Dear design office,

We run the medical supply service for a group of island and mountain districts. Road and ferry take half a day to reach some clinics, so we want a hydrogen-fuelled quadcopter to carry laboratory samples and medicines. Our depots already fill at 35 MPa through an 8 mm quick coupling. We expect to call off 120 aircraft a year.

Each must carry 5 kg for 1.2 hours of cruise. Our cargo boxes are 280 mm wide, 240 mm long and 240 mm high. They hang from two 15 mm square bars set 100 mm apart, by pins through three 6 mm cross holes in each bar, 80 mm apart. If the hydrogen supply fails, the loaded aircraft must still have two minutes of powered flight in which to land.

Our landing pads allow 2.1 m square over the turning rotors. In the van there is room for 1.7 x 1.0 x 0.7 m. Two people lift the aircraft out, so it may weigh 25 kg at most without cargo. It should land at 1 m/s fully loaded without damage, hold its place in a 10 m/s wind, and work in light rain and up to 35 °C.

Leaked hydrogen must not collect inside, and the crew must be able to shut off gas and power both at the aircraft and from a distance. Filling and changing batteries must need no tools. Our own technicians must be able to change a damaged blade or a whole arm with hand tools.

We buy by public tender and score measured results. Please give a verdict on every figure above, and say plainly which still need a test.

We understand that you have the usual machine shop, sheet-metal, printing and assembly departments, and suppliers for castings, forgings, extrusions, composites, mouldings, formed plastics, rubber, springs, surface treatment and electronics.

Regards,
Head of Transport, Medical Supply Service

The designer's answer:

**1. Loads worked out from the brief**

- Hover: the pieces add up to 20.9 kg and the cables to about 0.6 kg. That is 21.5 kg empty and 26.5 kg loaded, or 65 N a rotor. The sums below are for 63 N, or 25.7 kg, unless they name another mass, so their loads and stresses come out 3% higher.
- Gusts: twice 63 N, 126 N a rotor.
- Landing at 1 m/s: if skids and legs give 16 mm, the peak is v²/x = 62 m/s², or 6.3 g. That puts 25.7 x 62 / 2 = 0.8 kN on each leg.
- Standing on one end of a skid: 126 N x 385 mm = 49 N m of pitching moment at the leg.

**2. Rotors as large as the body allows**

- The propellers are 800 mm, 750 mm from the centre. The discs span 2 x (530 + 400) = 1,860 mm.
- Hover takes 2.1 N m at 2,600 rpm, or 572 W a shaft. Four shafts at 82% efficiency draw 2.8 kW.
- 600 mm propellers would need about a third more, 3.7 kW, which is beyond the stacks chosen below.
- 900 mm propellers on these arms would strike the body. At 800 mm the tips pass it by about 20 mm. Longer arms would allow them, but full thrust would then take 4.2 x 900 / 800 = 4.7 N m, more than these motors' 4.5.
- The motors drive directly. At 100 rpm/V they give 0.0955 N m/A, so 26 A gives 2.5 N m continuously and 47 A gives 4.5 N m. Full thrust needs 4.2 N m at 3,700 rpm.
- Two 6901 bearings carry each shaft. The lower one takes the lift.
- Each drive is canted 2° toward the tail.

**3. Stacks for hover, packs for everything above it**

- Two 1.6 kW fuel cell stacks put about 2.98 kW on the 50 V bus after fans and converter.
- Full thrust takes 4.2 N m x 387 rad/s x 4 = 6.5 kW at the shafts, or 7.9 kW from the bus. Two more stacks would add 4.1 kg and still reach only 6 kW. Two 600 g lithium packs cover the missing 5 kW, as they give 44.4 V x 126 A = 5.6 kW, and also serve as the emergency supply.
- The packs hold 2 x 22.2 V x 4.5 Ah = 200 Wh. Using 80% gives 3.3 minutes of hover at 26.5 kg.
- A 9 L cylinder at 35 MPa holds about 0.216 kg of hydrogen, or 7.2 kWh. At 45% overall that is 3.24 kWh: 1.16 h at 2.8 kW and 25.7 kg. The loaded aircraft's 26.5 kg needs 2.8 x (26.5 / 25.7)^1.5 = 2.93 kW, which gives 1.1 h.

**4. Getting 1.86 m into the van: arms that fold**

- Fixed arms don't fit. Removable arms would mean unplugging power and signals before every trip. Folding keeps the wiring joined.
- The front arms swing 45° forward and the rear arms 120°. With the blades turned along the arms, the package is 1.48 x 0.86 x 0.57 m.
- Each arm ends in a knuckle that turns on an 8 mm shoulder screw in a milled fork. Full thrust gives 126 N x 518 mm = 65 N m there. Over bushes 19.5 mm apart that is 3.3 kN, or 64 MPa on the bronze.
- Three disc springs give 4.9 N m of friction, so a folded arm resists about 9 N at its motor.
- A threaded sleeve slides over a tongue of the fork and locks the arm. Lift passes through the pin, so the sleeve sees only side load.
- The arm tube is 7075, 30 x 0.8 mm. At the socket's mouth it bears 126 x 420 / 522 mm³ = 101 MPa, and its bending lifts the motor 5.6 mm.

**5. The cylinder sunk into the frame**

- Under the belly, the 172 mm cylinder would leave 123 mm for a 240 mm cargo box. Wholly above the deck, it would stand 40 mm higher. So it lies in an opening of the upper plate, on saddles between two plates 42 mm apart.
- Each arm root loads the plates in their plane with about 126 N x 593 mm / 43.5 mm = 1.7 kN. Both are 1.5 mm 7075.
- Bonded side panels carry the shear between them, and gussets prop the overhang at nose and tail.
- Carbon laminate would be lighter. Aluminium bears more bolt pressure in thin sheet and needs no lay-up tools at 120 a year. The 25 kg limit leaves room for it, but the flight time doesn't.

**6. Cooling air in, leaked gas out**

- Air enters by a grille under the tail, washes the cylinder, passes down through the stacks and leaves by a 17,100 mm² grille under the nose. At an estimated 0.12 m³/s, 3.2 kW of heat warms it by 22 K. A baffle keeps it from the intake.
- The roof rises to its peak 150 mm behind the centre. A 110 x 9 mm slot close behind the peak lets out what collects there.
- One leak detector sits in the nose by the valve. Once the fans stop, gas drifts aft under the roof and would pass it by, so a second one is bonded under the rear roof panel, 4 mm from the slot's right end. It shares the satellite receiver's lead and stays alive on the standby feed.
- Both reliefs of the cylinder valve blow down a steel pipe that ends below the belly.
- An arming switch in the tail, or the radio, opens the main contactor and shuts the gas valve. The avionics stay alive on a standby feed.

**7. Legs that stand clear of the cargo box**

- Upright legs from the same knees would leave 271 mm for a 280 mm box. Leaning out by 26°, they leave 330 mm at the rails' underside, and the box hangs 55 mm above the ground.
- One flat 45 x 20 x 1.2 mm tube a side carries a 770 mm skid. The knee sees 797 N x 164.6 mm = 131 N m, or 123 MPa in the plain tube and about 146 MPa at the cross member's bolt holes.
- Milled elbows fill the mitres, and foam sleeves soften the landing.
- The rails are 15 mm square, 100 mm apart, with 6 mm cross holes every 80 mm.

**8. How the pieces are made at 120 aircraft a year**

- Plates, gussets, panels, cross beams and knee blocks: laser-cut, with tabs or drilled holes that locate them.
- Tubes: sawn and drilled in jigs.
- Forks, elbows, clamps and motor mounts: milled, with corner radii to suit the cutters.
- Knuckles, sleeves, motor bases and bells: turned, then milled where they aren't round.
- Blades: 480 of each hand a year justify a mould for each, in PA6-GF30.
- Canopy, rear cover and belly: ASA formed over one-sided tools, then routed. Flanks lean 3° for release.
- Saddles, trays, posts and other small holders: sintered PA12, which needs no tools.
- Bought: cylinder and valve, stacks, fans, converters, packs, wound stators, magnets, bearings and avionics.

**9. Wires and hoses**

- Each arm hides a power pair and a signal lead. A bow beside the fork pays out slack as the arm folds.
- A distribution board under the frame feeds four speed controllers at up to 40 A each. Each controller sits in the box under its motor, with fins in the propeller's wash.
- One 4 mm hose feeds each stack at 55 kPa.

**10. Assembly and service**

1. Dowel and screw the forks to the lower plate. Stand panels, knee blocks and saddles in place, then lay on the deck.
2. Bolt up cross beams and landing gear. Add the board and the hybrid controller.
3. Build each arm complete and pin it into its fork.
4. Fit stacks, fans, avionics and cylinder, and test for leaks.
5. Close the belly and screw on the rails. Fit canopy, hatch, batteries and rear cover. Check the directions of turning, then fit the propellers.

For filling, the front roof panel lifts off its magnets. Two thumb screws free the rear cover over the packs. A blade comes out after its hub plate is unscrewed. For an arm, the rails and belly come off to reach its plugs, then the fold pin comes out. A front arm also needs the canopy off.

**11. Check against the brief**

| Target | Verdict |
|---|---|
| 5 kg payload | To be tested; 2.2 N m needed in hover, 2.5 rated |
| 1.2 h cruise | Missed; 1.1 h calculated at 26.5 kg. 25.0 kg would draw 2.69 kW and give 1.2 h, with no reserve, so the aircraft is 1.5 kg too heavy even before the parachute and stronger landing gear named below |
| Two minutes without hydrogen | To be tested; 3.3 min calculated |
| Cargo box and bars | Met; 330 mm between the legs for the 280 mm box, 55 mm under it, and bars and holes to your sizes |
| 35 MPa, 8 mm coupling | Met; the cylinder is rated for 35 MPa and its valve has an 8 mm fill coupling |
| 2.1 m square | Met, 1.86 m |
| Van, 1.7 x 1.0 x 0.7 m | Met without the parachute, 1.48 x 0.86 x 0.57 m; it may add 0.13 m of height at most |
| 25 kg empty | Met on the 21.5 kg that pieces and cables add up to; to be weighed |
| Landing at 1 m/s | Missed for now, as the gear isn't yet sized for landing on one end; on both skids I expect yielding from about 1.5 m/s, which is to be tested |
| 10 m/s wind | To be tested; full thrust is 1.9 times the hover thrust |
| Light rain, 35 °C | Rain to be tested; the grilles and the roof slot are open and the motors aren't sealed. 35 °C missed for now: against 15 °C, thinner air raises hover to 2.93 x (308 / 288)^0.5 = 3.03 kW, above the stacks' 2.98, which would drain the emergency packs. The larger rotors named below must cure this |
| No trapped gas | To be tested; one detector sits in the nose by the valve, the other at an end of the slot behind the peak, where gas drifts once the fans stop |
| Shut-off at the aircraft and from a distance | Met for gas and motors; the avionics' standby feed stays live until the packs are unplugged. Can you accept that? |
| Filling and batteries without tools | Met |
| Blade and arm changed with hand tools | Met |

Trade-offs, and what must change:

- The loss of one rotor can't be flown out. The aircraft must get a parachute that also stops the rotors; its size and lowest working height have to be worked out, and its mass costs flight time.
- The stacks exceed hover demand by only 2% at 15 °C, so they can carry 0.3 kg more at most. At 35 °C they fall 2% short.
- Cruise falls short by 0.1 h. 900 mm propellers on arms 50 mm longer would span 2 x (566 + 450) = 2,032 mm and draw about 2.93 x 800 / 900 = 2.6 kW, which gives 1.24 h. At 1.2 h that leaves only 0.6 kg for the longer arms, the parachute and the landing gear, so the frame must get lighter too. The motors, the blades, the folded size and the pieces to lighten have to be worked out.
- The landing gear isn't sized for a hard landing on one end of a skid, which could tip the aircraft with its rotors turning. It must be sized and drop-tested for 1 m/s on one end, which may add mass.

The model that follows doesn't yet have the parachute, the stronger landing gear or the larger rotors and lighter frame. I won't release the aircraft to you for flight until all of these are built in and tested, and both leak detectors are tested too.

design.py (build123d, millimetres) builds the pieces and their assembly, and ends with product, the parts list, where each made piece names the folder of its shop programs. Its other words: bodies: what moves as one, the first standing still; joins: how the copies of a body hold; joints: a tree, each at 0 in the pose drawn; stops: copies that meet at the end of a range; cables: drawn only; order: each copy with the way it comes from, and how far; show: about six seconds of the product at work; carries: the load of its use; yearly: how many are made in a year; spec: the ratings, loads, sizes and flows of such a product; drives: what moves each axis; tools: tool points with their payload; balances: it walks, flies, swims or balances. Part 1 of 4:

FILE: design.py
"""Hydrogen transport quadcopter: nose toward -y, the aircraft's left toward +x."""

import functools
import math

from build123d import *


# ---------------------------------------------------------------- layout
REACH = 750  # centre to each rotor
ARM_Z = 390
HEADINGS = (-45, 45, 135, -135)  # front left, rear left, rear right, front right
ARM_NAMES = ("front left", "rear left", "rear right", "front right")
SPINS = (1, -1, 1, -1)  # 1: anticlockwise from above; two propellers are mirrored so that the torques cancel
PARKED = (86, 92, 103, 85)  # blades against their arm
CANT = 2  # each drive leans toward the tail
FOLDS = (45, 120, 120, 45)  # all arms swing forward, the front pair until it lies along the nose
GLUE, TAPE, PLAY = 0.1, 0.17, 0.2  # bond line; adhesive tape on the shells; room round a sintered seat
CLEAR = {3: 3.4, 4: 4.5, 5: 5.5}
PITCH = {3: 0.5, 4: 0.7, 5: 0.8}

# ---------------------------------------------------------------- centre frame
PLATE_T = 1.5
FORK_H = 42
FLOOR = ARM_Z - FORK_H / 2 - PLATE_T  # underside of the lower plate
CEILING = ARM_Z + FORK_H / 2  # underside of the upper plate
DECK = CEILING + PLATE_T
LOWER_PLAN = [(113, -145), (113, -171), (125, -171), (138, -145), (155, -145), (155, 180), (100, 180), (70, 204)]
TANK_BAY = (78, -134, 360)  # half width, front and rear of the opening for the cylinder
RIVET_NUT_HOLE, RIVET_NUT_HEAD, RIVET_NUT_RIM = 6, 9, 1
TAB_PLAY, TAB_LEAD, PEG_D, PEG_X = 0.25, 0.7, 5, (50, 85)  # tabs and pegs locate what stands between the plates
PANEL_X, PANEL_HALF, PANEL_T, PANEL_TAB, PANEL_TAB_Y = 150, 117, 0.8, 20, 60
BEAM_T, BEAM_TOP, BEAM_CHORD, BEAM_BOSS, BEAM_HALF, BEAM_FOOT = 8, 4, 6, 9, 141, 66
GUSSET_L, GUSSET_FOOT, GUSSET_RIM, GUSSET_TAB, GUSSET_TABS = 168, 20, 6, 6, (8, 30, 150)  # first tab below, the others above
GUSSETS = [(s * x, y) for x, y in ((119, -152), (84, 172)) for s in (1, -1)]  # roots under nose and tail
KNEE_BLOCK, KNEE_WINDOW, KNEE_TAB = (36, 8), (12, 32), 10
RAIL, RAIL_WALL, RAIL_X, RAIL_HALF, RAIL_PIN, RAIL_PIN_Y, RAIL_ACCESS = 15, 1, 50, 120, 6, 80, 8.5

# ---------------------------------------------------------------- shells
WALL, RIM_GAP = 1.1, 0.2
DRAFT, BLEND = 3, 4  # upright flanks lean in and the belly's edges are round
# y, half width at the rim, height of the crease, half width of the roof
ROWS = [(-390, 129, 476, 98), (-340, 135, 480, 98), (-260, 146, 480, 98), (-170, 151, 482, 98), (-80, 156, 485, 98), (35, 160, 491, 98),
        (160, 161, 500, 98), (215, 161, 500, 98), (280, 161, 500, 84), (330, 160, 500, 56), (390, 158, 500, 20)]
SHOULDER_BULGE = 0.08
PLAN = [(33, -375), (104, -363), (150, -329), (175, -300), (175, 326), (90, 385)]  # facets of nose and tail
NOSE_Y, TAIL_Y, TAIL_BEVEL_Z = PLAN[0][1], PLAN[-1][1], 520
ROOF_TOP, ROOF_PEAK_Y, ROOF_R, ROOF_SWEEP, ROOF_FLAT, NOSE_R, TAIL_R = 559, 150, 2300, 11.3, 4, 200, 600
ROOF_HALF, ROOF_SEAM, ROOF_GAP, ROOF_T = 95.5, 35, 1.5, 0.8
ROOF_OPENINGS, OPENING_HALF = [(-335, 25), (45, 200)], 85
# The front roof panel is the hatch over the fill coupling: two tongues under its left edge, two magnets and a finger tab at its right
HATCH_Y, HATCH_TAB_Y, HATCH_TAB, TONGUE_W, TONGUE_REACH, TONGUE_PLAY = (-250, -10), -140, (30, 8), 24, 5, 0.35
CATCH_X, CATCH_D, CATCH_Z, CATCH_MAGNET = -75, 14, -4, (10, 3)
VENT_Y, VENT_L, VENT_W = 190, 110, 9
SEAM_Y, SEAM_Z, SEAM_GAP, SEAM_FOOT, SEAM_R = 215, 497, 2, (175, 148), 10
RECESS_HALF, RECESS_Z, RECESS_DEPTH, NOSE_PANEL_TOP = 98, 439, 3.5, 487
STRIP_Z, STRIP_T, NOSE_STRIP_H, FLANK_STRIP_H, STRIP_END = 416, 2, 14, 10, 88
LAMP_Y, LAMP_Z, LAMP_L, LAMP_H, LAMP_RIM, LAMP_DEPTH = -162, 456, 168, 23, 1.5, 7
LENS_L, LENS_H, LENS_T, LENS_SHIFT, LAMP_WINDOW = 148, 15, 2, 5, (156, 20)
HANDLE_Y, HANDLE_L, HANDLE_W, HANDLE_H, STATUS_D = 228, 116, 14, 7, 8  # a finger pull for the cover; the aircraft is carried by its arms
POST_X, POST_W, POST_SCREW_Y, LATCH_Z = 65, 20, 365, 486
HOOK_W, HOOK_Y, HOOK_TOE = 50, -348, 5
BELLY_Z = 310
# three points on each facet of the belly's left half
FACETS = [((153, 0, 412), (153, 100, 412), (150, 0, 366)), ((150, 0, 366), (150, 100, 366), (100, 0, BELLY_Z)),
          ((0, -354, 398), (100, -354, 398), (0, -232, BELLY_Z)), ((0, -357, 412), (100, -357, 412), (0, -356, 398)),
          ((128, -335, 412), (149, -185, 412), (112, -232, 312)), ((102, -356, 402), (128, -333, 410), (96, -236, 310)),
          ((0, 377, 412), (100, 377, 412), (0, 357, BELLY_Z)), ((150, 325, 405), (88, 378, 405), (100, 340, 312))]
CHIN_W, CHIN_L, CHIN_T = 186, 140, 0.8
CHIN_OPENING, CHIN_R = (-81, 81, -340, -246), 8  # behind the chin panel
BELLY_NOTCH, LEG_NOTCH = (-194, 187), (128, 25)
GRILLE_R, EXHAUST, INTAKE = 7, (5, 39, 34, -226, -124), (8, 24, 18, 150, 325)  # slots, pitch, width, front, rear
BAFFLE_Y, BAFFLE_FOOT_Y, BAFFLE_HALF, BAFFLE_T, SWITCH_Z, SWITCH_BUSH, SWITCH_DEPTH = -149, -117.5, 111, 1.2, 370, 9, 14

# ---------------------------------------------------------------- fold joint; x runs along the arm from the pin
PIN_R, PIN_Y, PIN_D, PIN_L, PIN_PLAY, PIN_HEAD, PIN_THREAD = 232, 13, 8, 40, 0.03, 12, 14
FORK_W, FORK_HEAD, FORK_END, FORK_WEB, FORK_WAY, FORK_WAY_Y = 44, -16, 12.5, 1.6, 20, 1
FORK_BOLT_X, FORK_BOLT_Y, FORK_BOSS, FORK_THREAD = (-92, -57), 17.5, 4.5, 10
FORK_HOLES, FORK_HOLE_D = [(x, -17) for x in (-10.5, -2.5, 5.5)], 6.5  # to save mass
DOWEL_D, DOWEL_L, DOWEL_DEPTH = 6, 8, 6.6  # two hollow dowels round the beam bolts locate a fork on the lower plate
SLOT_Z, SLOT_X, FLAT_Y, TONGUE_END, TONGUE_HALF, CUTTER_R = (-14, 14.2), -13, -12, 25, 13, 6.2
EAR, STOP_AT, STOP_D = [(FORK_END, 15), (2.5, 33), (-6, 33), (FORK_HEAD, FORK_W / 2)], 9, 6
# Three nested disc springs press the bushes' flanges between one cheek and a sleeve that slides in the other, with 1.8 kN: 4.9 N m, or 9 N at the motor
THRUST_D, THRUST_L, FOLD_WASHER_T, FOLD_SPRING, FOLD_SPRINGS = 13, 7, 1.6, (12.5, 6.2, 0.7, 0.8), 3  # a spring's outside, bore, thickness, fitted height
LUG_R, LUG_H, LUG_END, LUG_HEEL, LUG_FLAT, LUG_SLANT, SHOULDER_X = 8, 26, 12, -8, 5, 30, 13
PILOT_D, PILOT_END, LOCK_D, LOCK_PITCH, LOCK_THREAD = 38.2, 26, 38, 1.5, (29, 59)
SOCKET_D, SOCKET_END, SOCKET_FLOOR, WAY_D, WAY_END, THROAT_D, HOLLOW_D = 36, 98, 38, 13, 16, 20, 28
BRAKE_D, BRAKE_CORD = 35.75, 1.5  # an O-ring in the thread's relief, greased and squeezed 12%, keeps the sleeve from creeping with 0.5 N m
SLEEVE_D, SLEEVE_L, SLEEVE_BORE, SLEEVE_PLAIN, SLEEVE_TRAVEL = 42, 36, 38.4, 19, 14
RIVET_X, RIVET_HOLE = FORK_END + SLEEVE_L + SLEEVE_TRAVEL + 2.3, 3.3  # the rivets' heads stop the sleeve
BUSH_D, BUSH_L, BUSH_FLANGE, BUSH_SINK = 10, 7.5, 15, 12
TUBE_D, TUBE_WALL, TUBE_END = 30, 0.8, 10
TUBE_L = REACH + TUBE_END - PIN_R - SOCKET_FLOOR

# ---------------------------------------------------------------- drive; origin on the arm's axis under the motor
CLAMP_X, CLAMP_W, CLAMP_TOP, CLAMP_UNDER, CLAMP_BEVEL, CAP_BORE = (-44, 36), 34, 19, -17, 9, 29
EARS_HALF, EARS_W, EARS_Z, SOLE_T, SLIT, PINCH_X, PINCH_Z = 28, 14, -30, 2, 2, (-18, 4), -23
CLAMP_SCREWS, CLAMP_THREAD, CLAMP_BORE = [(x, y) for x in (-38, 31) for y in (-13, 13)], 7.3, TUBE_D + 0.1
POD_RIVET_X = -7  # one rivet through clamp and tube sets the cant and keeps the drive on its arm
STEP_X, STEP_Z, STEP_HALF, STEP_R = (-33, 7), (16.5, 12.3), 11, 4.2  # steps under the lid that save mass
RISER_X, RISER_D, LID_GROMMET = 20.5, 22, 16  # where the leads rise into the mount
MOUNT_X, MOUNT_W, MOUNT_TOP, MOUNT_WALL, MOUNT_ROOF, MOUNT_R, LID_T = (-80, 45), 50, 45, 1.4, 2, 4, 1.5
MOUNT_Z = CLAMP_TOP + LID_T
MOUNT_POSTS = [(x, y * (MOUNT_W / 2 - MOUNT_R)) for x in (MOUNT_X[0] + MOUNT_R, -28, MOUNT_X[1] - MOUNT_R) for y in (-1, 1)]
FIN_END, FIN_TOP, FIN_GAP, FIN_PITCH, FINS = -53, 52, 6, 7.5, 6
PHASE_X, PHASE_GROMMET, PHASE_PLUG_X, PHASE_PLUG_Z, PHASE_PLUG_T, PHASE_PITCH = 34.5, 12, (-14, 10), 29.5, 4.8, 4.5
ESC_X, ESC_W, ESC_H = (-77, -31), 32, 18
CAP_END, CAP_LUG_X, CAP_LUG, CAP_LUG_Z, NAV_D = 63, 49, (13, 18), -29, 8
MOTOR_D, RING_WALL, RING_SKIRT, RING_Z = 96, 1.2, 0.6, (49, 75)
STATOR_D, STATOR_BORE, STATOR_Z, SLOTS, TOOTH_W, COIL = 88, 60, (56, 67), 36, 2.6, 3
MAGNETS, MAGNET_T, MAGNET_Z = 42, 2.4, (55.5, 67.5)
BASE_FOOT, BASE_COLLAR, BASE_PILOT, BASE_PILOT_H, BASE_TUBE, BASE_FLOOR = 50, 63, 30, 1.5, 29, 54
BASE_WINDOW = (15.2, 23.6, 10, 4, 3.2)  # inner and outer radius, rib, count, corner
FOOT_PCD = 39  # motor foot: four M4
BEARING_BORE, BEARING_D, BEARING_W, BEARING_Z, BEARING_SHOULDER = 12, 24, 6, (45, 63), 21  # 6901
BASE_TOP, JOURNAL = BEARING_Z[1] + BEARING_W, BEARING_BORE + 0.006  # k5
# The lower bearing is pressed in (N7) and takes the lift; a wave washer preloads the upper one (H7) while its retaining compound sets
LOWER_SEAT, UPPER_SEAT, PRELOAD_H = BEARING_D - 0.015, BEARING_D + 0.02, 1
BELL_UNDER, BELL_RIM, BELL_STEP, BELL_STEP_D, BELL_TOP, BELL_PAD = 71.5, 76, 77.5, 72, 79, 36
BELL_HUB_R, BELL_RIB, BELL_RIBS, BELL_POCKETS = 15, 3, 6, [(45.3, 74.8), (35, 76.3)]  # outer radius and floor of each step
SHAFT_HEAD, SHAFT_HEAD_H, SHAFT_PRESS, SHAFT_HOLLOW = 15, 2.5, 0.04, 8.5
HUB_PCD = 23  # propeller seat: four M3 round a 15 pilot
HUB_L, HUB_W, YOKE_T, HUB_PLATE_T, PIVOT_X, PIVOT_D, PIVOT_BORE = 74, 28, 6, 3, 25, 8, 5.3
PROP_D, ROOT_R, ROOT_T, ROOT_END, EDGE, ROOT_BORE, GATE_FLAT = 800, 11, 8.4, 16, 0.8, PIVOT_D + 0.2, 12
# Blind holes round the eye and three narrow slots under the shank keep the walls mouldable and leave ribs of full depth
CORING_TOP, CORING_W, CORING_R, CORING_PINS = 1.4, 2.4, 7.5, 8
CORING_SLOTS = [((9, -6), (66, -9)), ((11, 0), (66, -0.5)), ((9, 6), (66, 8))]
SHIM_T, CUSHION = 0.5, (16, 8.2, 0.4, 0.6)  # a disc spring presses the root between two shims with 140 N: 0.38 N m
HUB_GAP = ROOT_T + 2 * SHIM_T + CUSHION[3]
BLADE_Z, HUB_TOP, YOKE_HALF = BELL_TOP + YOKE_T + SHIM_T + ROOT_T / 2, BELL_TOP + YOKE_T + HUB_GAP, PIVOT_X - ROOT_R - 0.3
BLADE_L = PROP_D / 2 - PIVOT_X
# distance from the pivot, leading edge, trailing edge, thickness, pitch angle, fullness
BLADE_ROWS = [(9, 10.5, -10.5, 8, 0, 0.15), (30, 12, -13, 7.4, 2, 0.35), (55, 15, -25, 5.3, 8, 0.8), (85, 17, -39, 4.4, 13, 1), (150, 17, -35, 3.8, 13, 1),
              (230, 15, -28, 3, 11, 1), (310, 12, -20, 2.1, 9, 1), (355, 9, -12, 1.6, 8, 1), (BLADE_L, 5, -6, 1.3, 8, 1)]  # the shank bears 19 MPa in hover, 30 at full thrust
CAMBER = 0.005  # of the chord, for each degree of pitch; a rotor lifts 63 N at 2600 rpm and 2.1 N m, and twice that at 3700 rpm and 4.2 N m

# ---------------------------------------------------------------- landing gear
SKID_X, SKID_L, SKID_D, SKID_WALL, GRIP_D, GRIP_L, PLUG_T = 310, 770, 28, 0.7, 40, 188, 3
SKID_Z = GRIP_D / 2
LEAN, LEG_W, LEG_T, LEG_WALL, PLUG_PLAY = 26, 45, 20, 1.2, 0.2
TENON, TENON_SCREW, LEG_SCREW_Y, TEE_TOP, TEE_SCREW = 36, 29, 11, 41, 35
TEE_FOOT, TEE_SEAT, TEE_BORE, TEE_SCREW_Y, SKID_SCREW_Y, PLUG_THREAD = 12, 22, 9, 5, 15, 11
SKID_CORE_D, SKID_CORE_L, CORE_HOLLOW, CORE_HOLLOW_X = SKID_D - 2 * (SKID_WALL + GLUE), 46, 17, -3.5
KNEE_Z = FLOOR - LEG_T / 2

# ---------------------------------------------------------------- power plant and avionics
TANK_D, TANK_Z, TANK_Y, DOME, NECK_D, NECK_L = 172, 458, (-73, 297), 63, 34, 24  # 9 L, neck M18 x 1.5
VALVE_Y = TANK_Y[0] - DOME - NECK_L
NECK_Y, NECK_GROOVE = VALVE_Y + 10, (28, 8)  # the cradle stands in this groove and holds the cylinder lengthwise
CRADLE_HALF, CRADLE_Y, CRADLE_T, CRADLE_SCREWS = 20, (-170, -135), 4, [(0, NECK_Y - 14), (0, NECK_Y + 10)]
VALVE_L, REGULATOR_L, FILL_AT, COIL_AT, TRANSDUCER_AT, RELIEF_L, OUTLET_Z, INSERT_L = 64, 35, 11, 33, 54, 26, 8, 8
PIPE_D, PIPE_WALL, PIPE_END = 6, 1, BELLY_Z - 10
SADDLE_Y, SADDLE_W, STRAP_W, SADDLE_X, STRAP_X, WEBBING_T, BAND_T, BAND_SQUEEZE = (-35, 160), 14, 20, (44, 107), 101, 1.2, 2, 0.3
ANCHOR_T, ANCHOR_W, ANCHOR_H, ANCHOR_END, ANCHOR_BAR, ANCHOR_SLOT = 2, 28, 20, 107, 6, (21, 3)
STACK_X, STACK_Y, STACK_W, STACK_L, STACK_H, STACK_R, PLENUM_H, PORT_Y, PORT_Z = 75, -235, 106, 184, 78, 16, 22, 57, 14
FITTING_H, FITTING_REACH, FITTING_DEPTH, HOSE_D, HOSE_BORE, HOSE_BEND = 12, 18.5, 15, 4, 2.5, 14
HOSE_X = STACK_X - STACK_W / 2 - FITTING_H
FAN, FAN_H, FAN_HOLES, FAN_SHIFT = 80, 25, 71.5, -7
CONTROL_Y, CONTROL_W, CONTROL_L, CONTROL_H = 204, 130, 160, 44
CONTROL_SCREWS = [(x, y) for x in (-55, 55) for y in (136, 192)]
PACK_X, PACK_Y, PACK_L, PACK_W, PACK_H, TRAY_T, TRAY_EAR = 118, 276, 120, 44, 54, 3, 68
PACK_PLUG = (26, 44, 13)
SHIELD_T, SHIELD_R, SHIELD_H, SHIELD_FOOT = 0.3, 0.5, 62, (-8, 6, 11)  # a foot's inner and outer end, and its width
BOARD, BOARD_T, BOARD_DROP, FEED_R, FEED_PITCH, FEED_L = 164, 2, 40, 99, 14, 22
BUS_X, BUS_Y, TERMINAL_H, TERMINAL_PITCH, EYE_T, EYE_L, EYE_D = (10, 26), 56, 6.5, 4.435, 1.7, 18.25, 5.5  # plus on the left, minus on the right
BOARD_Z = FLOOR - BOARD_DROP - BOARD_T
BOARD_POSTS = [(s * x, t * y) for x, y in ((32, 72), (64, 35)) for s in (1, -1) for t in (1, -1)]
PILOT_AT, RADIO_AT, SNIFFER_AT, MAST_H = (137, 0), (-137, 0), (0, -312), 60
RECEIVER_AT, RECEIVER_D, RECEIVER_H = (-58, 110), 44, 12  # under the rear roof panel, higher than the cylinder
ROOF_DETECTOR_AT, ROOF_DETECTOR_D, ROOF_DETECTOR_H = (-70, 185), 22, 10  # under the same panel, at the right end of the vent
AERIALS, AERIAL_L = [(0, -240), (-66, 345)], 80  # under the deck in nose and tail, below cylinder and plates
PLUG_AT, STATUS_PLUG_AT, RECEIVER_PLUG_AT, PLUG_SIZE = (146, 150), (91, 194), (-91, 194), (10, 22, 7)  # a hand reaches them through the rear cover
DECK_HOLES = {"pack": (PACK_X, 190), "loom": (130, -54), "lights": (136, 80), "purge": (HOSE_X, -213)}  # on both sides
PIPE_HOLE, FAN_HOLE, LARGE_GROMMET, LOOM_GROMMET, SMALL_GROMMET = (0, VALVE_Y - COIL_AT), (0, -268), 20, 16, 10
GROMMETS = {10: (7, 14), 12: (8, 17), 16: (12, 21), 20: (15, 25)}  # hole: bore, flange

MIN_Z = (Align.CENTER, Align.CENTER, Align.MIN)
CUT = Mode.SUBTRACT
ALONG_Y = Plane(origin=(0, 0, 0), x_dir=(0, 0, 1), z_dir=(0, 1, 0))  # places are (z, x)


def sin(a):
    return math.sin(math.radians(a))


def cos(a):
    return math.cos(math.radians(a))


def tan(a):
    return math.tan(math.radians(a))


def polar(r, a):
    return r * cos(a), r * sin(a)


def square(pcd):
    return [polar(pcd / 2, 45 + 90 * k) for k in range(4)]


def both(half):
    """A closed outline from its right half."""
    return [*half, *[(-x, y) for x, y in reversed(half)]]


def paired(points):
    return [(s * x, y) for x, y in points for s in (1, -1)]


def inset(points, by):
    """An anticlockwise outline with every side moved inward."""
    moved = []
    for a, b, c in zip(points[-1:] + points[:-1], points, points[1:] + points[:1]):
        u, v = (Vector(*b) - Vector(*a)).normalized(), (Vector(*c) - Vector(*b)).normalized()
        k = by / (1 + u.dot(v))
        moved.append((b[0] - k * (u.Y + v.Y), b[1] + k * (u.X + v.X)))
    return moved


def between(rows, at):
    """The row at a place, on curves through the rows that never overshoot them."""
    rates = [[(v - u) / (b[0] - a[0]) for u, v in zip(a, b)] for a, b in zip(rows, rows[1:])]
    slopes = [rates[0], *([2 * p * q / (p + q) if p * q > 0 else 0 for p, q in zip(a, b)] for a, b in zip(rates, rates[1:])), rates[-1]]
    k = min(max(sum(r[0] <= at for r in rows) - 1, 0), len(rows) - 2)
    h = rows[k + 1][0] - rows[k][0]
    t = (at - rows[k][0]) / h
    return [(1 + 2 * t) * (1 - t) ** 2 * a + t * (1 - t) ** 2 * h * p + t * t * (3 - 2 * t) * b + t * t * (t - 1) * h * q
            for a, b, p, q in zip(rows[k], rows[k + 1], slopes[k], slopes[k + 1])][1:]


def outline(points, plane=Plane.XY, r=0):
    with BuildSketch(plane) as sketch:
        Polygon(*points, align=None)
        if r:
            fillet(sketch.vertices(), r)
    return sketch.sketch


def prism(points, z0, z1, plane=Plane.XY, r=0, mode=Mode.ADD):
    extrude(outline(points, plane.offset(z0), r), z1 - z0, dir=plane.z_dir, mode=mode)


def corners(x0, x1, y0, y1):
    return [(x0, y0), (x1, y0), (x1, y1), (x0, y1)]


def block(x0, x1, y0, y1, z0, z1, r=0, mode=Mode.ADD):
    prism(corners(x0, x1, y0, y1), z0, z1, r=r, mode=mode)


def rod(d, z0, z1, places=((0, 0),), plane=Plane.XY, mode=Mode.ADD):
    with Locations(*[plane.location * Pos(x, y, min(z0, z1)) for x, y in places]):
        Cylinder(d / 2, abs(z1 - z0), align=MIN_Z, mode=mode)


def hole(d, z0, z1, places=((0, 0),), plane=Plane.XY):
    rod(d, z0, z1, places, plane, CUT)


def tapped(d, face, depth, places=((0, 0),), plane=Plane.XY):
    """Blind threads from a face, with the core hole two pitches deeper; a negative depth runs down."""
    hole(d, face, face + depth, places, plane)
    hole(d - PITCH[d], face, face + depth + math.copysign(2 * PITCH[d], depth), places, plane)


def spun(profile, axis=Axis.Z, mode=Mode.ADD):
    """Revolves (radius, place along the axis) points."""
    revolve(outline(profile, ALONG_Y if axis == Axis.X else Plane.XZ), axis, mode=mode)


def ribbed_ring(inner, outer, rib, count, r, turn=0):
    """The pockets between radial ribs."""
    with BuildSketch() as pockets:
        Circle(outer)
        Circle(inner, mode=CUT)
        with PolarLocations(outer / 2, count, turn):
            Rectangle(outer + 2, rib, mode=CUT)
        fillet(pockets.vertices(), r)
    return pockets.sketch


# ================================================================ skin
def roof_z(y):
    """Top of the canopy on its centre line: nose arc, short flat, main arc, tail arc."""
    def arc(r, y0, z0, lean, at):
        return z0 - r * cos(lean) + math.sqrt(r * r - (at - y0 - r * sin(lean)) ** 2)
    front = ROOF_PEAK_Y - ROOF_R * sin(ROOF_SWEEP)
    flat = front - ROOF_FLAT * cos(ROOF_SWEEP)
    if y > SEAM_Y:
        return arc(TAIL_R, SEAM_Y, roof_z(SEAM_Y), math.degrees(math.asin((ROOF_PEAK_Y - SEAM_Y) / ROOF_R)), y)
    if y >= front:
        return arc(ROOF_R, ROOF_PEAK_Y, ROOF_TOP, 0, y)
    if y >= flat:
        return roof_z(front) - (front - y) * tan(ROOF_SWEEP)
    return arc(NOSE_R, flat, roof_z(flat), ROOF_SWEEP, y)


def roof_slope(y):
    return math.degrees(math.atan((roof_z(y + 1) - roof_z(y - 1)) / 2))


def on_roof(y):
    return Pos(0, y, roof_z(y)) * Rot(roof_slope(y), 0, 0)


def flank_x(y, z=DECK):
    return between(ROWS, y)[0] - (z - DECK) * tan(DRAFT)


def plan_at(z, depth=0):
    return inset(both(PLAN), (z - DECK) * tan(DRAFT) + depth)


def nose_line(z, depth, half):
    """The left half of the nose's facets at a height, from the centre facet out to a half width."""
    line = plan_at(z, depth)[:3]
    k = 0 if half <= PLAN[1][0] else 1
    (x0, y0), (x1, y1) = line[k], line[k + 1]
    return [*line[:k + 1], (half, y0 + (half - x0) * (y1 - y0) / (x1 - x0))]


def nose_band(z0, z1, outer, inner, half):
    """What lies between two depths under the nose's facets."""
    def band(z):
        front, back = nose_line(z, outer, half), nose_line(z, inner, half)
        return outline(both([*front, *reversed(back)]), Plane.XY.offset(z))
    loft([band(z0), band(z1)], ruled=True)


def nose_recess(wall):
    """Cuts the recess for the nose panel, with sloping sides and sill."""
    def band(z, depth):
        ramp = RECESS_HALF + 0.4 * wall
        front, back = (nose_line(z, d + wall, ramp + (RECESS_DEPTH - d) * 0.8) for d in (-2, depth))
        return outline(both([*front, *reversed(back)]), Plane.XY.offset(z))
    sill = RECESS_Z - 0.4 * wall
    loft([band(sill - RECESS_DEPTH - 1, -1), band(sill, RECESS_DEPTH), band(ROOF_TOP, RECESS_DEPTH)], ruled=True, mode=CUT)


def skin_section(y, wall):
    _, crease, roof = between(ROWS, y)
    low = DECK + (-20 if wall else RIM_GAP)
    rim = (flank_x(y, low) - wall, low)
    knee = (flank_x(y, crease) - wall, crease - 0.25 * wall)
    top = (roof - 0.2 * wall, roof_z(y) - wall / cos(roof_slope(y)))
    mid = ((knee[0] + top[0]) / 2 + SHOULDER_BULGE * (top[1] - knee[1]), (knee[1] + top[1]) / 2 + SHOULDER_BULGE * (knee[0] - top[0]))
    left, right = ([Vector(s * x, y, z) for x, z in (rim, knee, mid, top)] for s in (1, -1))
    return Wire([Edge.make_line(right[0], left[0]), Edge.make_line(left[0], left[1]), Edge.make_three_point_arc(*left[1:]),
                 Edge.make_line(left[3], right[3]), Edge.make_three_point_arc(*right[:0:-1]), Edge.make_line(right[1], right[0])])


@functools.cache
def upper_body(wall=0):
    """Canopy and rear cover as one solid; with a wall, the room inside them."""
    hull = Solid.make_loft([skin_section(y, wall) for y in range(-385, 391, 25)])
    with BuildPart() as body:
        loft([outline(plan_at(z, wall), Plane.XY.offset(z)) for z in (DECK - 30, ROOF_TOP + 10)], ruled=True)
        add(hull, mode=Mode.INTERSECT)
        nose_recess(wall)
        split(bisect_by=Plane(on_tail(0, TAIL_BEVEL_Z).origin, z_dir=(0, 1, 0.8)).offset(-wall), keep=Keep.BOTTOM)
    return body.part


@functools.cache
def upper_shell():
    with BuildPart() as shell:
        add(upper_body())
        add(upper_body(WALL), mode=CUT)
    return shell.part


def facet(k, side=1):
    a, b, c = (Vector(side * x, y, z) for x, y, z in FACETS[k])
    normal = (b - a).cross(c - a).normalized()
    return Plane(a, z_dir=normal if normal.dot(a - Vector(0, 0, ARM_Z)) > 0 else -normal)


@functools.cache
def lower_body(wall=0):
    """The belly as one solid; with a wall, the room inside it."""
    with BuildPart() as body:
        block(-200, 200, -450, 450, BELLY_Z + wall, CEILING + (8 if wall else -RIM_GAP))
        for k in range(len(FACETS)):
            for side in (1, -1) if abs(facet(k).z_dir.X) > 1e-6 else (1,):
                split(bisect_by=facet(k, side).offset(-wall), keep=Keep.BOTTOM)
        fillet(body.edges().filter_by(lambda e: e.center().Z < CEILING - 1), BLEND - wall)
    return body.part


def behind_seam(gap=0):
    """The plan of the rear cover."""
    return both([(ROWS[0][3], SEAM_Y + gap), (130, SEAM_Y - 16 + gap), (SEAM_FOOT[0], SEAM_FOOT[1] + 1.5 * gap), (SEAM_FOOT[0], TAIL_Y + 30)])


def lamp_place(side):
    """On the flank: x runs aft, z out of the wall."""
    ends = [Vector(side * flank_x(y, LAMP_Z), y, LAMP_Z) for y in (LAMP_Y - LAMP_L / 2, LAMP_Y + LAMP_L / 2)]
    aft = (ends[1] - ends[0]).normalized()
    out = aft.cross(Vector(-side * sin(DRAFT), 0, cos(DRAFT))) * side
    return Plane((ends[0] + ends[1]) / 2 + out * 2.5 * GLUE, x_dir=aft, z_dir=out).location


def on_tail(x, z):
    """On the tail wall: y runs up it, z out of it."""
    return Plane((x, TAIL_Y - (z - DECK) * tan(DRAFT), z), x_dir=(-1, 0, 0), z_dir=(0, cos(DRAFT), sin(DRAFT)))


def switch_plane():
    (_, y0, z0), _, (_, y1, z1) = FACETS[6]
    return Plane((0, y0 + (SWITCH_Z - z0) * (y1 - y0) / (z1 - z0), SWITCH_Z), x_dir=(1, 0, 0), z_dir=facet(6).z_dir)


def roof_openings():
    return [corners(-OPENING_HALF, OPENING_HALF, *ends) for ends in ROOF_OPENINGS]


def lamp_window():
    y = LAMP_Y + LENS_SHIFT
    return corners(y - LAMP_WINDOW[0] / 2, y + LAMP_WINDOW[0] / 2, LAMP_Z - LAMP_WINDOW[1] / 2, LAMP_Z + LAMP_WINDOW[1] / 2)


STRIP_HOLE, STATUS_HOLE, SWITCH_HOLE = 4, STATUS_D + 0.5, 6.2
STRIP_HOLES = [*[Plane((s * flank_x(STRIP_END - 12, STRIP_Z + 5), STRIP_END - 12, STRIP_Z + 5), z_dir=(s, 0, 0)) for s in (1, -1)],
               Plane((*nose_line(STRIP_Z + 7, 0, 120)[-1], STRIP_Z + 7), z_dir=(PLAN[2][1] - PLAN[1][1], PLAN[1][0] - PLAN[2][0], 0))]


def make_canopy():
    with BuildPart() as canopy:
        add(upper_shell())
        prism(behind_seam(), SEAM_Z, ROOF_TOP + 10, r=SEAM_R, mode=CUT)
        for opening in roof_openings():
            prism(opening, SEAM_Z, ROOF_TOP + 10, r=12, mode=CUT)
        for x0, x1 in ((130, 170), (-170, -130)):
            prism(lamp_window(), x0, x1, Plane.YZ, r=3, mode=CUT)
        for plane in STRIP_HOLES:
            hole(STRIP_HOLE, -5, 2, plane=plane)  # leads of the light strips
        for x in (POST_X, -POST_X):
            hole(CLEAR[4], -4, 2, plane=on_tail(x, LATCH_Z))
    return canopy.part


def make_rear_cover():
    with BuildPart() as cover:
        add(upper_shell())
        prism(behind_seam(SEAM_GAP), SEAM_Z + RIM_GAP, ROOF_TOP + 10, r=SEAM_R, mode=Mode.INTERSECT)
        hole(STATUS_HOLE, -5, 2, plane=Plane(on_roof(HANDLE_Y)))
    return cover.part


def roof_panel(y0, y1):
    """A sheet that lies on the roof's arcs from y0 to y1, with square ends."""
    front = ROOF_PEAK_Y - ROOF_R * sin(ROOF_SWEEP)
    stations = [y0, *[y for y in (front - ROOF_FLAT * cos(ROOF_SWEEP), front) if y0 < y < y1], y1]

    def at(y, lift):
        return y - lift * sin(roof_slope(y)), roof_z(y) + lift * cos(roof_slope(y))
    with BuildSketch(Plane.YZ) as side:
        with BuildLine():
            for lift in (TAPE, TAPE + ROOF_T):
                for a, b in zip(stations, stations[1:]):
                    Line(at(a, lift), at(b, lift)) if b - a < 2 * ROOF_FLAT else ThreePointArc(at(a, lift), at((a + b) / 2, lift), at(b, lift))
            for y in (y0, y1):
                Line(at(y, TAPE), at(y, TAPE + ROOF_T))
        make_face()
    return side.sketch


def roof_front_edge():
    return nose_line(SEAM_Z - 4, RECESS_DEPTH + 2, ROOF_HALF)


def make_front_roof_panel():
    edge, (length, reach) = roof_front_edge(), HATCH_TAB
    with BuildPart() as panel:
        extrude(roof_panel(edge[0][1], ROOF_SEAM - ROOF_GAP / 2).moved(Pos(ROOF_HALF, 0, 0)), 2 * ROOF_HALF + reach, dir=(-1, 0, 0))
        for y0, y1 in ((NOSE_Y, HATCH_TAB_Y - length / 2), (HATCH_TAB_Y + length / 2, ROOF_SEAM)):
            block(-ROOF_HALF - reach, -ROOF_HALF, y0, y1, DECK, ROOF_TOP + 10, mode=CUT)
        lean = Plane(on_roof(edge[0][1]))
        back = (edge[1][1] - edge[0][1]) / cos(roof_slope(edge[0][1]))
        for s in (1, -1):
            prism([(s * edge[0][0], 0), (s * ROOF_HALF, back), (s * (ROOF_HALF + 1), back), (s * (ROOF_HALF + 1), -1), (s * edge[0][0], -1)], -3, 5, lean, mode=CUT)
    return panel.part


def make_hatch_tongue():
    heel, edge, tip, top, under = OPENING_HALF - 14, OPENING_HALF - PLAY, OPENING_HALF + TONGUE_REACH, TAPE - GLUE, -WALL - TONGUE_PLAY
    with BuildPart() as tongue:
        prism([(heel, top), (edge, top), (edge, under), (tip - 2, under), (tip, under - 0.8), (tip, under - 2), (heel + 6, under - 2), (heel, under)],
              -TONGUE_W / 2, TONGUE_W / 2, Plane.XZ)
    return tongue.part


def make_hatch_clip():
    d, height = CATCH_MAGNET
    with BuildPart() as clip:
        rod(CATCH_D, CATCH_Z, TAPE - GLUE)
        chamfer(clip.edges().group_by(Axis.Z)[0], 0.6)
        hole(d + 2 * GLUE, CATCH_Z, CATCH_Z + height + GLUE)
    return clip.part


def make_hatch_seat():  # bonded under the roof's ledge; its cup locates the clip
    (d, height), half, ledge = CATCH_MAGNET, CATCH_D / 2 + 2, -OPENING_HALF - CATCH_X
    with BuildPart() as seat:
        rod(2 * half, CATCH_Z - height - 1.2, CATCH_Z + 1.5)
        block(-ROOF_HALF - CATCH_X, 0, -half, half, CATCH_Z - 1, CATCH_Z + 1.5)
        block(-ROOF_HALF - CATCH_X, ledge, -half, half, CATCH_Z + 1.5, -WALL - TAPE)
        hole(CATCH_D + 3 * PLAY, CATCH_Z, 0)
        hole(d + 2 * GLUE, CATCH_Z - height - GLUE, CATCH_Z)
    return seat.part


def make_rear_roof_panel():
    with BuildPart() as panel:
        extrude(roof_panel(ROOF_SEAM + ROOF_GAP / 2, SEAM_Y), ROOF_HALF, both=True)
        with BuildSketch(Plane(on_roof(VENT_Y))):
            SlotOverall(VENT_L, VENT_W)  # lets leaked gas out
        extrude(amount=5, both=True, mode=CUT)
    return panel.part


def make_nose_panel():
    with BuildPart() as panel:
        nose_band(RECESS_Z + 0.3, NOSE_PANEL_TOP, RECESS_DEPTH - GLUE - 1.8, RECESS_DEPTH - GLUE, RECESS_HALF - 0.3)
        for s in (1, -1):
            groove = [(s * x, y) for x, y in (plan_at(z, RECESS_DEPTH - GLUE - 2)[0] for z in (RECESS_Z, NOSE_PANEL_TOP))]
            way = Vector(*groove[1], NOSE_PANEL_TOP) - Vector(*groove[0], RECESS_Z)
            block_plane = Plane((*groove[0], RECESS_Z), x_dir=(1, 0, 0), z_dir=(0, way.Y, way.Z))
            prism(corners(-1, 1, -1, 1), 4, way.length - 3, block_plane, mode=CUT)
    return panel.part


def nose_corner(z):
    """Half width at which the nose's corner facet meets the flank."""
    x = PLAN[1][0]
    for _ in range(8):
        x = flank_x(nose_line(z, 0, x + 1)[-1][1], z)
    return x


def make_nose_strip():
    with BuildPart() as strip:
        nose_band(STRIP_Z, STRIP_Z + NOSE_STRIP_H, -GLUE - STRIP_T, -GLUE, nose_corner(STRIP_Z))
    return strip.part


def flank_strip(side):
    start = nose_line(STRIP_Z, 0, nose_corner(STRIP_Z))[-1][1]
    ys = [start + (STRIP_END - start) * k / 20 for k in range(21)]
    inner, outer = ([(side * (flank_x(y, STRIP_Z) + lift), y) for y in ys] for lift in (GLUE, GLUE + STRIP_T))
    with BuildPart() as strip:
        with BuildSketch(Plane.XY.offset(STRIP_Z)):
            with BuildLine():
                Spline(*inner)
                Spline(*outer)
                Line(inner[0], outer[0])
                Line(inner[-1], outer[-1])
            make_face()
        extrude(amount=FLANK_STRIP_H, dir=(-side * sin(DRAFT), 0, cos(DRAFT)))
    return strip.part


def make_left_strip():
    return flank_strip(1)


def make_right_strip():
    return flank_strip(-1)


def make_lamp_bezel():
    with BuildPart() as bezel:
        block(-LAMP_L / 2, LAMP_L / 2, -LAMP_H / 2, LAMP_H / 2, 0, LAMP_RIM, r=3)
        x0, x1, half = LENS_SHIFT - LENS_L / 2, LENS_SHIFT + LENS_L / 2, LENS_H / 2
        block(x0 - 1.6, x1 + 1.6, -half - 1.6, half + 1.6, -LAMP_DEPTH - 1.2, 0, r=3)
        block(x0 - PLAY, x1 + PLAY, -half - PLAY, half + PLAY, LAMP_RIM - LENS_T - 0.5, LAMP_RIM, r=1.5, mode=CUT)
        block(x0 + 1, x1 - 1, -half + 1, half - 1, -LAMP_DEPTH, 0, mode=CUT)
        block(x1 - 11, x1 - 3, -5, 5, -LAMP_DEPTH - 2, 0, mode=CUT)  # lead
    return bezel.part


def make_lamp_lens():
    with BuildPart() as lens:
        block(-LENS_L / 2, LENS_L / 2, -LENS_H / 2, LENS_H / 2, 0, LENS_T, r=1.5)
    return lens.part


LAMP_BOARD, LAMP_LEAD_X = (LENS_L - 3, LENS_H - 3, 1), LENS_L / 2 - 7


def make_lamp_board():
    length, width, thick = LAMP_BOARD
    with BuildPart() as board:
        block(-length / 2, length / 2, -width / 2, width / 2, 0, thick)
    return board.part


def make_handle():
    with BuildPart() as handle:
        prism([(-HANDLE_W / 2, 0), (HANDLE_W / 2, 0), (HANDLE_W / 2, HANDLE_H - 1), (HANDLE_W / 2 - 1, HANDLE_H), (-HANDLE_W / 2 - 3, HANDLE_H),
               (-HANDLE_W / 2 - 3, HANDLE_H - 2)], -HANDLE_L / 2, HANDLE_L / 2, Plane.YZ)
        hole(STATUS_D + PLAY, 0, HANDLE_H)
    return handle.part


def make_cover_tab():
    with BuildPart() as tab:
        prism([(-10, 0), (-10, -0.9), (-19, -0.9), (-21, -1.9), (-21, -3), (9, -3), (9, 0)], -35, 35, Plane.YZ)
        hole(STATUS_D + 1, -3, 0)
    return tab.part


def make_cover_latch():
    with BuildPart() as latch:
        block(-POST_W / 2, POST_W / 2, -9, 25, 0, 3, r=4)
        hole(CLEAR[4], 0, 3)
    return latch.part


def make_canopy_post():
    def wall(z, depth):
        return TAIL_Y - (z - DECK) * tan(DRAFT) - (WALL + GLUE + depth) / cos(DRAFT), z
    top = LATCH_Z + 8
    with BuildPart() as post:
        prism([(POST_SCREW_Y - 6, DECK), wall(DECK, 0), wall(top, 0), wall(top, 9), wall(top - 16, 9), wall(top - 22, 4), wall(DECK + 12, 4), wall(DECK + 4, 10),
               (POST_SCREW_Y - 6, DECK + 4)], -POST_W / 2, POST_W / 2, Plane.YZ)
        hole(CLEAR[4], DECK, DECK + 4, [(0, POST_SCREW_Y)])
        room = RIVET_NUT_HEAD / 2 + 0.5
        block(-room, room, POST_SCREW_Y - 6, POST_SCREW_Y + room, DECK, DECK + RIVET_NUT_RIM, mode=CUT)  # slides over the rivet nut's head
        hole(5, -12, 0, plane=on_tail(0, LATCH_Z))  # heat-set insert M4
    return post.part


def make_canopy_hook():
    def wall(z):
        return NOSE_Y + (z - DECK) * tan(DRAFT) + (WALL + GLUE) / cos(DRAFT), z
    top, under = DECK + 20, CEILING - 0.3
    with BuildPart() as hook:
        prism([wall(DECK), (HOOK_Y + 0.3, DECK), (HOOK_Y + 0.3, under), (HOOK_Y - HOOK_TOE + 2, under), (HOOK_Y - HOOK_TOE, under - 1), (HOOK_Y - HOOK_TOE, under - 3),
               (HOOK_Y + 4, under - 3), (HOOK_Y + 4, DECK + 4), (wall(top)[0] + 8, DECK + 5), (wall(top)[0] + 3, top), wall(top)], -HOOK_W / 2, HOOK_W / 2, Plane.YZ)
    return hook.part


def grille(count, pitch, width, front, rear):
    return [corners(x - width / 2, x + width / 2, front, rear) for x in ((k - (count - 1) / 2) * pitch for k in range(count))]


def make_belly():
    with BuildPart() as belly:
        add(lower_body())
        add(lower_body(WALL), mode=CUT)
        block(-170, 170, *BELLY_NOTCH, FLOOR, DECK, mode=CUT)
        for s in (1, -1):
            block(s * LEG_NOTCH[0], s * 180, -LEG_NOTCH[1], LEG_NOTCH[1], BELLY_Z + 10, DECK, r=5, mode=CUT)
        for slot in grille(*EXHAUST) + grille(*INTAKE):
            prism(slot, BELLY_Z - 1, BELLY_Z + WALL + 1, r=GRILLE_R, mode=CUT)
        block(*CHIN_OPENING, BELLY_Z, CEILING, r=CHIN_R, mode=CUT)
        hole(CLEAR[4], BELLY_Z, BELLY_Z + WALL, rail_screws())
        hole(SWITCH_HOLE, -3, 1, plane=switch_plane())
    return belly.part


def make_chin_panel():
    with BuildPart() as panel:
        block(-CHIN_W / 2, CHIN_W / 2, -CHIN_L / 2, CHIN_L / 2, 0, CHIN_T, r=5)
    return panel.part


def chin_place():
    top, _, foot = FACETS[2]
    return Plane((Vector(top) + Vector(foot)) / 2, x_dir=(1, 0, 0), z_dir=facet(2).z_dir).offset(GLUE).location


def make_exhaust_baffle():  # keeps the stacks' warm air from the intake
    def slant(front, back):
        return [(BAFFLE_FOOT_Y + front, BELLY_Z), (BAFFLE_FOOT_Y + back, BELLY_Z), (BAFFLE_Y + back, FLOOR - 2), (BAFFLE_Y + front, FLOOR - 2)]
    with BuildPart() as baffle:
        prism(slant(-5, BAFFLE_T), -160, 160, Plane.YZ)
        add(lower_body(WALL + GLUE), mode=Mode.INTERSECT)
        with BuildPart(mode=CUT):
            prism(slant(-6, 0), -160, 160, Plane.YZ)
            add(lower_body(WALL + GLUE + BAFFLE_T), mode=Mode.INTERSECT)
        block(-BAFFLE_HALF, BAFFLE_HALF, BAFFLE_Y, BAFFLE_Y + BAFFLE_T, FLOOR - 2, CEILING - 0.5)
    return baffle.part


# ================================================================ centre frame
def arm_place(k):
    return Rot(0, 0, HEADINGS[k]) * Pos(0, 0, ARM_Z)


def hand(k):
    return -1 if abs(HEADINGS[k]) < 90 else 1


def fold_place(k):
    """Forks and knuckles of the left side are those of the right, turned over."""
    return arm_place(k) * Pos(PIN_R, 0, 0) * Rot(90 - 90 * hand(k), 0, 0)


def drive_place(k):
    return arm_place(k) * Pos(REACH, 0, 0) * Rot(CANT * hand(k), 0, 0)


def rotor_place(k):
    return drive_place(k) * Rot(0, 0, PARKED[k])


def spot(place, *point):
    return tuple((place * Pos(*point)).position)


FORK_BOLTS = [(x, s * FORK_BOLT_Y) for x in FORK_BOLT_X for s in (1, -1)]
FRAME_BOLTS = [spot(fold_place(k), x, y, 0)[:2] for k in range(4) for x, y in FORK_BOLTS]
FORK_WINDOW, FORK_WINDOWS = 28, [polar(PIN_R + sum(FORK_BOLT_X) / 2, h) for h in HEADINGS]
BEAM_Y = (PIN_R + FORK_BOLT_X[0] + FORK_BOLT_Y) * sin(45)
BEAM_BOLTS = [p for p in FRAME_BOLTS if abs(abs(p[1]) - BEAM_Y) < 0.1]
FORK_SCREWS = [p for p in FRAME_BOLTS if p not in BEAM_BOLTS]
FOLD_PINS = [spot(fold_place(k), 0, PIN_Y, 0)[:2] for k in range(4)]
STRAP_BOLTS = paired([(STRAP_X, y) for y in SADDLE_Y])
KNEE_X = SKID_X - (KNEE_Z - SKID_Z) * tan(LEAN)
KNEE_BOLTS = paired([(KNEE_X - TENON_SCREW, y) for y in (-LEG_SCREW_Y, LEG_SCREW_Y)])
FAN_PLACES = [(s * (STACK_X + FAN_SHIFT), STACK_Y + y) for s in (1, -1) for y in (FAN / 2, -FAN / 2)]
FAN_SCREWS = [(x + u * FAN_HOLES / 2, y + v * FAN_HOLES / 2) for x, y in FAN_PLACES for u in (1, -1) for v in (1, -1)]
TRAY_SCREWS = paired([(PACK_X, PACK_Y - TRAY_EAR), (PACK_X, PACK_Y + TRAY_EAR)])
POST_SCREWS = paired([(POST_X, POST_SCREW_Y)])
LARGE_HOLES, LOOM_HOLES = paired([DECK_HOLES["pack"]]), paired([DECK_HOLES["loom"], DECK_HOLES["lights"]])
SMALL_HOLES = [*paired([DECK_HOLES["purge"]]), PIPE_HOLE, FAN_HOLE]
PANEL_SLOTS = paired([(PANEL_X, -PANEL_TAB_Y), (PANEL_X, PANEL_TAB_Y)])


def rail_screws():
    return paired([(RAIL_X, -BEAM_Y), (RAIL_X, BEAM_Y)])


def tab(x, width, edge, way):
    """The outline of a tab with a lead-in, above (1) or below (-1) an edge."""
    tip = edge + way * (PLATE_T - GLUE)
    return [(x + u, v) for u, v in both([(width / 2, edge), (width / 2, tip - way * TAB_LEAD), (width / 2 - TAB_LEAD, tip)])]


def tab_slots(places, thick, width):
    with Locations(*places):
        Box(thick + 2 * TAB_PLAY, width + 2 * TAB_PLAY, PLATE_T, align=MIN_Z, mode=CUT)


def gusset_tabs(tabs):
    return [(x, root + math.copysign(along, root)) for x, root in GUSSETS for along in tabs]


def windows(shapes, r):
    for shape in shapes:
        for s in (1, -1):
            prism([(s * x, y) for x, y in shape], 0, PLATE_T, r=r, mode=CUT)


def make_lower_plate():
    with BuildPart() as plate:
        prism(both(LOWER_PLAN), 0, PLATE_T, r=4)
        ways = [(42, 50), (100, 50), (100, 72), (72, 100), (42, 100)]
        windows([ways, [(x, -y) for x, y in ways], corners(114, 142, 26, 76), corners(114, 142, -76, -26), corners(126, 146, 146, 171), corners(127, 143, -18, 18),
                 corners(74, 106, 31, 45)], 6)
        hole(FORK_WINDOW, 0, PLATE_T, FORK_WINDOWS)
        for y0, y1, half in ((-100, -52, 22), (-20, 26, 92), (52, 100, 22), (122, 146, 42), (175, 195, 42), (-137, -119, 76)):
            block(-half, half, y0, y1, 0, PLATE_T, r=6, mode=CUT)
        hole(DOWEL_D + 0.1, 0, PLATE_T, BEAM_BOLTS)
        hole(CLEAR[4], 0, PLATE_T, FORK_SCREWS + STRAP_BOLTS + KNEE_BOLTS + CONTROL_SCREWS)
        hole(CLEAR[3], 0, PLATE_T, BOARD_POSTS)
        hole(PEG_D + 2 * TAB_PLAY, 0, PLATE_T, paired([(x, y) for x in PEG_X for y in SADDLE_Y]))
        tab_slots(PANEL_SLOTS, PANEL_T, PANEL_TAB)
        tab_slots(gusset_tabs(GUSSET_TABS[:1]), PLATE_T, GUSSET_TAB)
        tab_slots(paired([(KNEE_X - TENON_SCREW, 0)]), KNEE_BLOCK[1], KNEE_TAB)
    return plate.part

def make_upper_plate():
    corner = nose_line(DECK, 0, nose_corner(DECK))[-1]
    with BuildPart() as plate:
        prism(both([*PLAN[:2], corner, *[(flank_x(y), y) for y in (-260, -80, 35, 160, 336)], PLAN[-1]]), 0, PLATE_T)
        half, front, rear = TANK_BAY
        prism(both([(half, front), (half, rear - 35), (half - 40, rear)]), 0, PLATE_T, r=8, mode=CUT)
        block(-HOOK_W / 2 - 1, HOOK_W / 2 + 1, HOOK_Y, HOOK_Y + 14, 0, PLATE_T, r=1, mode=CUT)
        windows([corners(90, 148, 218, 262), corners(90, 148, 290, 334), corners(88, 102, -20, 72), corners(88, 116, -76, -55), corners(136, 152, 190, 212),
                 corners(108, 142, 34, 66), corners(112, 136, 144, 172)], 5)
        hole(FORK_WINDOW, 0, PLATE_T, FORK_WINDOWS)
        hole(FAN - 4, 0, PLATE_T, FAN_PLACES)
        hole(CLEAR[4], 0, PLATE_T, FRAME_BOLTS + STRAP_BOLTS + KNEE_BOLTS + FAN_SCREWS + CRADLE_SCREWS + AERIALS + [SNIFFER_AT])
        hole(RIVET_NUT_HOLE, 0, PLATE_T, POST_SCREWS)
        hole(CLEAR[3], 0, PLATE_T, TRAY_SCREWS)
        hole(PIN_HEAD + 2, 0, PLATE_T, [FOLD_PINS[0], FOLD_PINS[3]])  # notches round the heads of the front fold pins
        hole(LARGE_GROMMET, 0, PLATE_T, LARGE_HOLES)
        hole(LOOM_GROMMET, 0, PLATE_T, LOOM_HOLES)
        hole(SMALL_GROMMET, 0, PLATE_T, SMALL_HOLES)
        tab_slots(PANEL_SLOTS, PANEL_T, PANEL_TAB)
        tab_slots(gusset_tabs(GUSSET_TABS[1:]), PLATE_T, GUSSET_TAB)
    return plate.part


def make_side_panel():  # the frame's shear web between the legs and the forks; its bare edges and tabs are bonded to both plates with epoxy
    half = FORK_H / 2 - GLUE
    with BuildPart() as panel:
        block(-PANEL_HALF, PANEL_HALF, -half, half, 0, PANEL_T)
        for x in (-PANEL_TAB_Y, PANEL_TAB_Y):
            for s in (1, -1):
                prism(tab(x, PANEL_TAB, s * half, s), 0, PANEL_T)
    return panel.part


def make_gusset():  # props the overhang of the upper plate
    rim = [(0, 0), (GUSSET_FOOT, 0), (GUSSET_L, FORK_H - GUSSET_RIM), (GUSSET_L, FORK_H), (0, FORK_H)]
    slope = (FORK_H - GUSSET_RIM) / (GUSSET_L - GUSSET_FOOT)
    with BuildPart() as gusset:
        prism(rim, 0, PLATE_T)
        for k, x in enumerate(GUSSET_TABS):
            prism(tab(x, GUSSET_TAB, *((FORK_H, 1) if k else (0, -1))), 0, PLATE_T)
        for x0, x1 in ((8, 50), (56, 100)):
            prism([*[(x, GUSSET_RIM + 2 + slope * (x - GUSSET_FOOT)) for x in (x0, x1)], (x1, FORK_H - GUSSET_RIM), (x0, FORK_H - GUSSET_RIM)], 0, PLATE_T, r=3, mode=CUT)
    return gusset.part


def make_knee_block():  # passes a skid's pitching moment to both plates
    (length, thick), (width, height) = KNEE_BLOCK, KNEE_WINDOW
    with BuildPart() as spacer:
        block(-length / 2, length / 2, -FORK_H / 2, FORK_H / 2, 0, thick, r=1)
        prism(tab(0, KNEE_TAB, -FORK_H / 2, -1), 0, thick)
        block(-width / 2, width / 2, -height / 2, height / 2, 0, thick, r=4, mode=CUT)
        hole(CLEAR[4], -FORK_H, FORK_H, [(thick / 2, s * LEG_SCREW_Y) for s in (1, -1)], ALONG_Y)
    return spacer.part


BEAM_H = FLOOR - BELLY_Z - WALL
BEAM_TAPS = sorted(x for x, y in BEAM_BOLTS if y > 0)


def make_cross_beam():
    with BuildPart() as beam:
        prism(both([(BEAM_FOOT, -BEAM_H), (BEAM_HALF - 11, -BEAM_BOSS), (BEAM_HALF, -BEAM_BOSS), (BEAM_HALF, 0)]), 0, BEAM_T, r=1)
        top, bottom, seat, post = -BEAM_TOP, BEAM_CHORD - BEAM_H, BEAM_BOSS - BEAM_H, BEAM_FOOT - BEAM_CHORD
        prism(both([(RAIL_X - 14, bottom), (RAIL_X - 8, seat), (post, seat), (post, top)]), 0, BEAM_T, r=3, mode=CUT)
        for s in (1, -1):
            prism([(s * BEAM_FOOT, bottom + 1.5), (s * (BEAM_HALF - 21), -BEAM_BOSS), (s * BEAM_FOOT, -BEAM_BOSS)], 0, BEAM_T, r=3, mode=CUT)
        hole(4, -BEAM_BOSS - 1, 0, [(BEAM_T / 2, x) for x in BEAM_TAPS], ALONG_Y)
        hole(4, -BEAM_H, seat + 1, [(BEAM_T / 2, s * RAIL_X) for s in (1, -1)], ALONG_Y)
    return beam.part


def make_payload_rail():
    with BuildPart() as rail:
        block(-RAIL / 2, RAIL / 2, -RAIL_HALF, RAIL_HALF, -RAIL / 2, RAIL / 2)
        inner = RAIL / 2 - RAIL_WALL
        block(-inner, inner, -RAIL_HALF, RAIL_HALF, -inner, inner, mode=CUT)
        hole(CLEAR[4], 0, RAIL, [(0, -BEAM_Y), (0, BEAM_Y)])
        hole(RAIL_ACCESS, -RAIL, 0, [(0, -BEAM_Y), (0, BEAM_Y)])
        hole(RAIL_PIN, -RAIL, RAIL, [(y, 0) for y in (-RAIL_PIN_Y, 0, RAIL_PIN_Y)], Plane.YZ)
    return rail.part


# ================================================================ landing gear
LEG_L = (KNEE_Z - SKID_Z) / cos(LEAN)  # skid's axis to the knee
MITRE = (90 - LEAN) / 2
DOWN_LEG, OUT_OF_LEG = Vector(sin(LEAN), -cos(LEAN)), Vector(cos(LEAN), sin(LEAN))
PLUG_W, PLUG_HALF = LEG_W - 2 * LEG_WALL - PLUG_PLAY, (LEG_T - 2 * LEG_WALL - PLUG_PLAY) / 2
LEG_ROW, TEE_ROW, SKID_ROW = ([(-y, 0), (y, 0)] for y in (LEG_SCREW_Y, TEE_SCREW_Y, SKID_SCREW_Y))
LEG_HOLES = [(x, y) for x, row in ((LEG_L - TENON_SCREW, LEG_ROW), (TEE_SCREW, TEE_ROW)) for y, _ in row]
TENON_HOLE_AT, TENON_HOLE_D, ELBOW_CORE_D = 18.5, 13, 12
TENON_HOLES = [(-TENON_HOLE_AT, 0), polar(TENON_HOLE_AT, LEAN - 90)]
ELBOW_RELIEF, ELBOW_RELIEF_D = polar(PLUG_HALF / cos(MITRE) + 6, -90 - MITRE), 13


def gear_tube(x0, x1):
    block(x0, x1, -LEG_W / 2, LEG_W / 2, -LEG_T / 2, LEG_T / 2)
    block(x0, x1, LEG_WALL - LEG_W / 2, LEG_W / 2 - LEG_WALL, LEG_WALL - LEG_T / 2, LEG_T / 2 - LEG_WALL, mode=CUT)


def make_leg():
    """x runs up from the skid's axis; +z is the outer face."""
    with BuildPart() as leg:
        gear_tube(SKID_D / 2, LEG_L + LEG_T)
        split(bisect_by=Plane((LEG_L, 0, 0), z_dir=(cos(MITRE), 0, -sin(MITRE))), keep=Keep.BOTTOM)
        hole(CLEAR[4], -LEG_T, 0, LEG_HOLES)
    return leg.part


def make_leg_beam():
    with BuildPart() as beam:
        gear_tube(-KNEE_X - LEG_T, KNEE_X + LEG_T)
        for s in (1, -1):
            split(bisect_by=Plane((s * KNEE_X, 0, 0), z_dir=(s * cos(MITRE), 0, -sin(MITRE))), keep=Keep.BOTTOM)
        hole(CLEAR[4], 0, LEG_T, KNEE_BOLTS)
    return beam.part


def elbow_leg_face():
    """The elbow's face inside the leg's inner wall; z runs into it."""
    return Plane(DOWN_LEG * TENON_SCREW - OUT_OF_LEG * PLUG_HALF, x_dir=(0, 0, 1), z_dir=OUT_OF_LEG)


def elbow_ends():
    """The end faces of both tenons; z runs into them."""
    return [Plane(along * TENON, x_dir=(0, 0, 1), z_dir=-along) for along in (Vector(-1, 0), DOWN_LEG)]
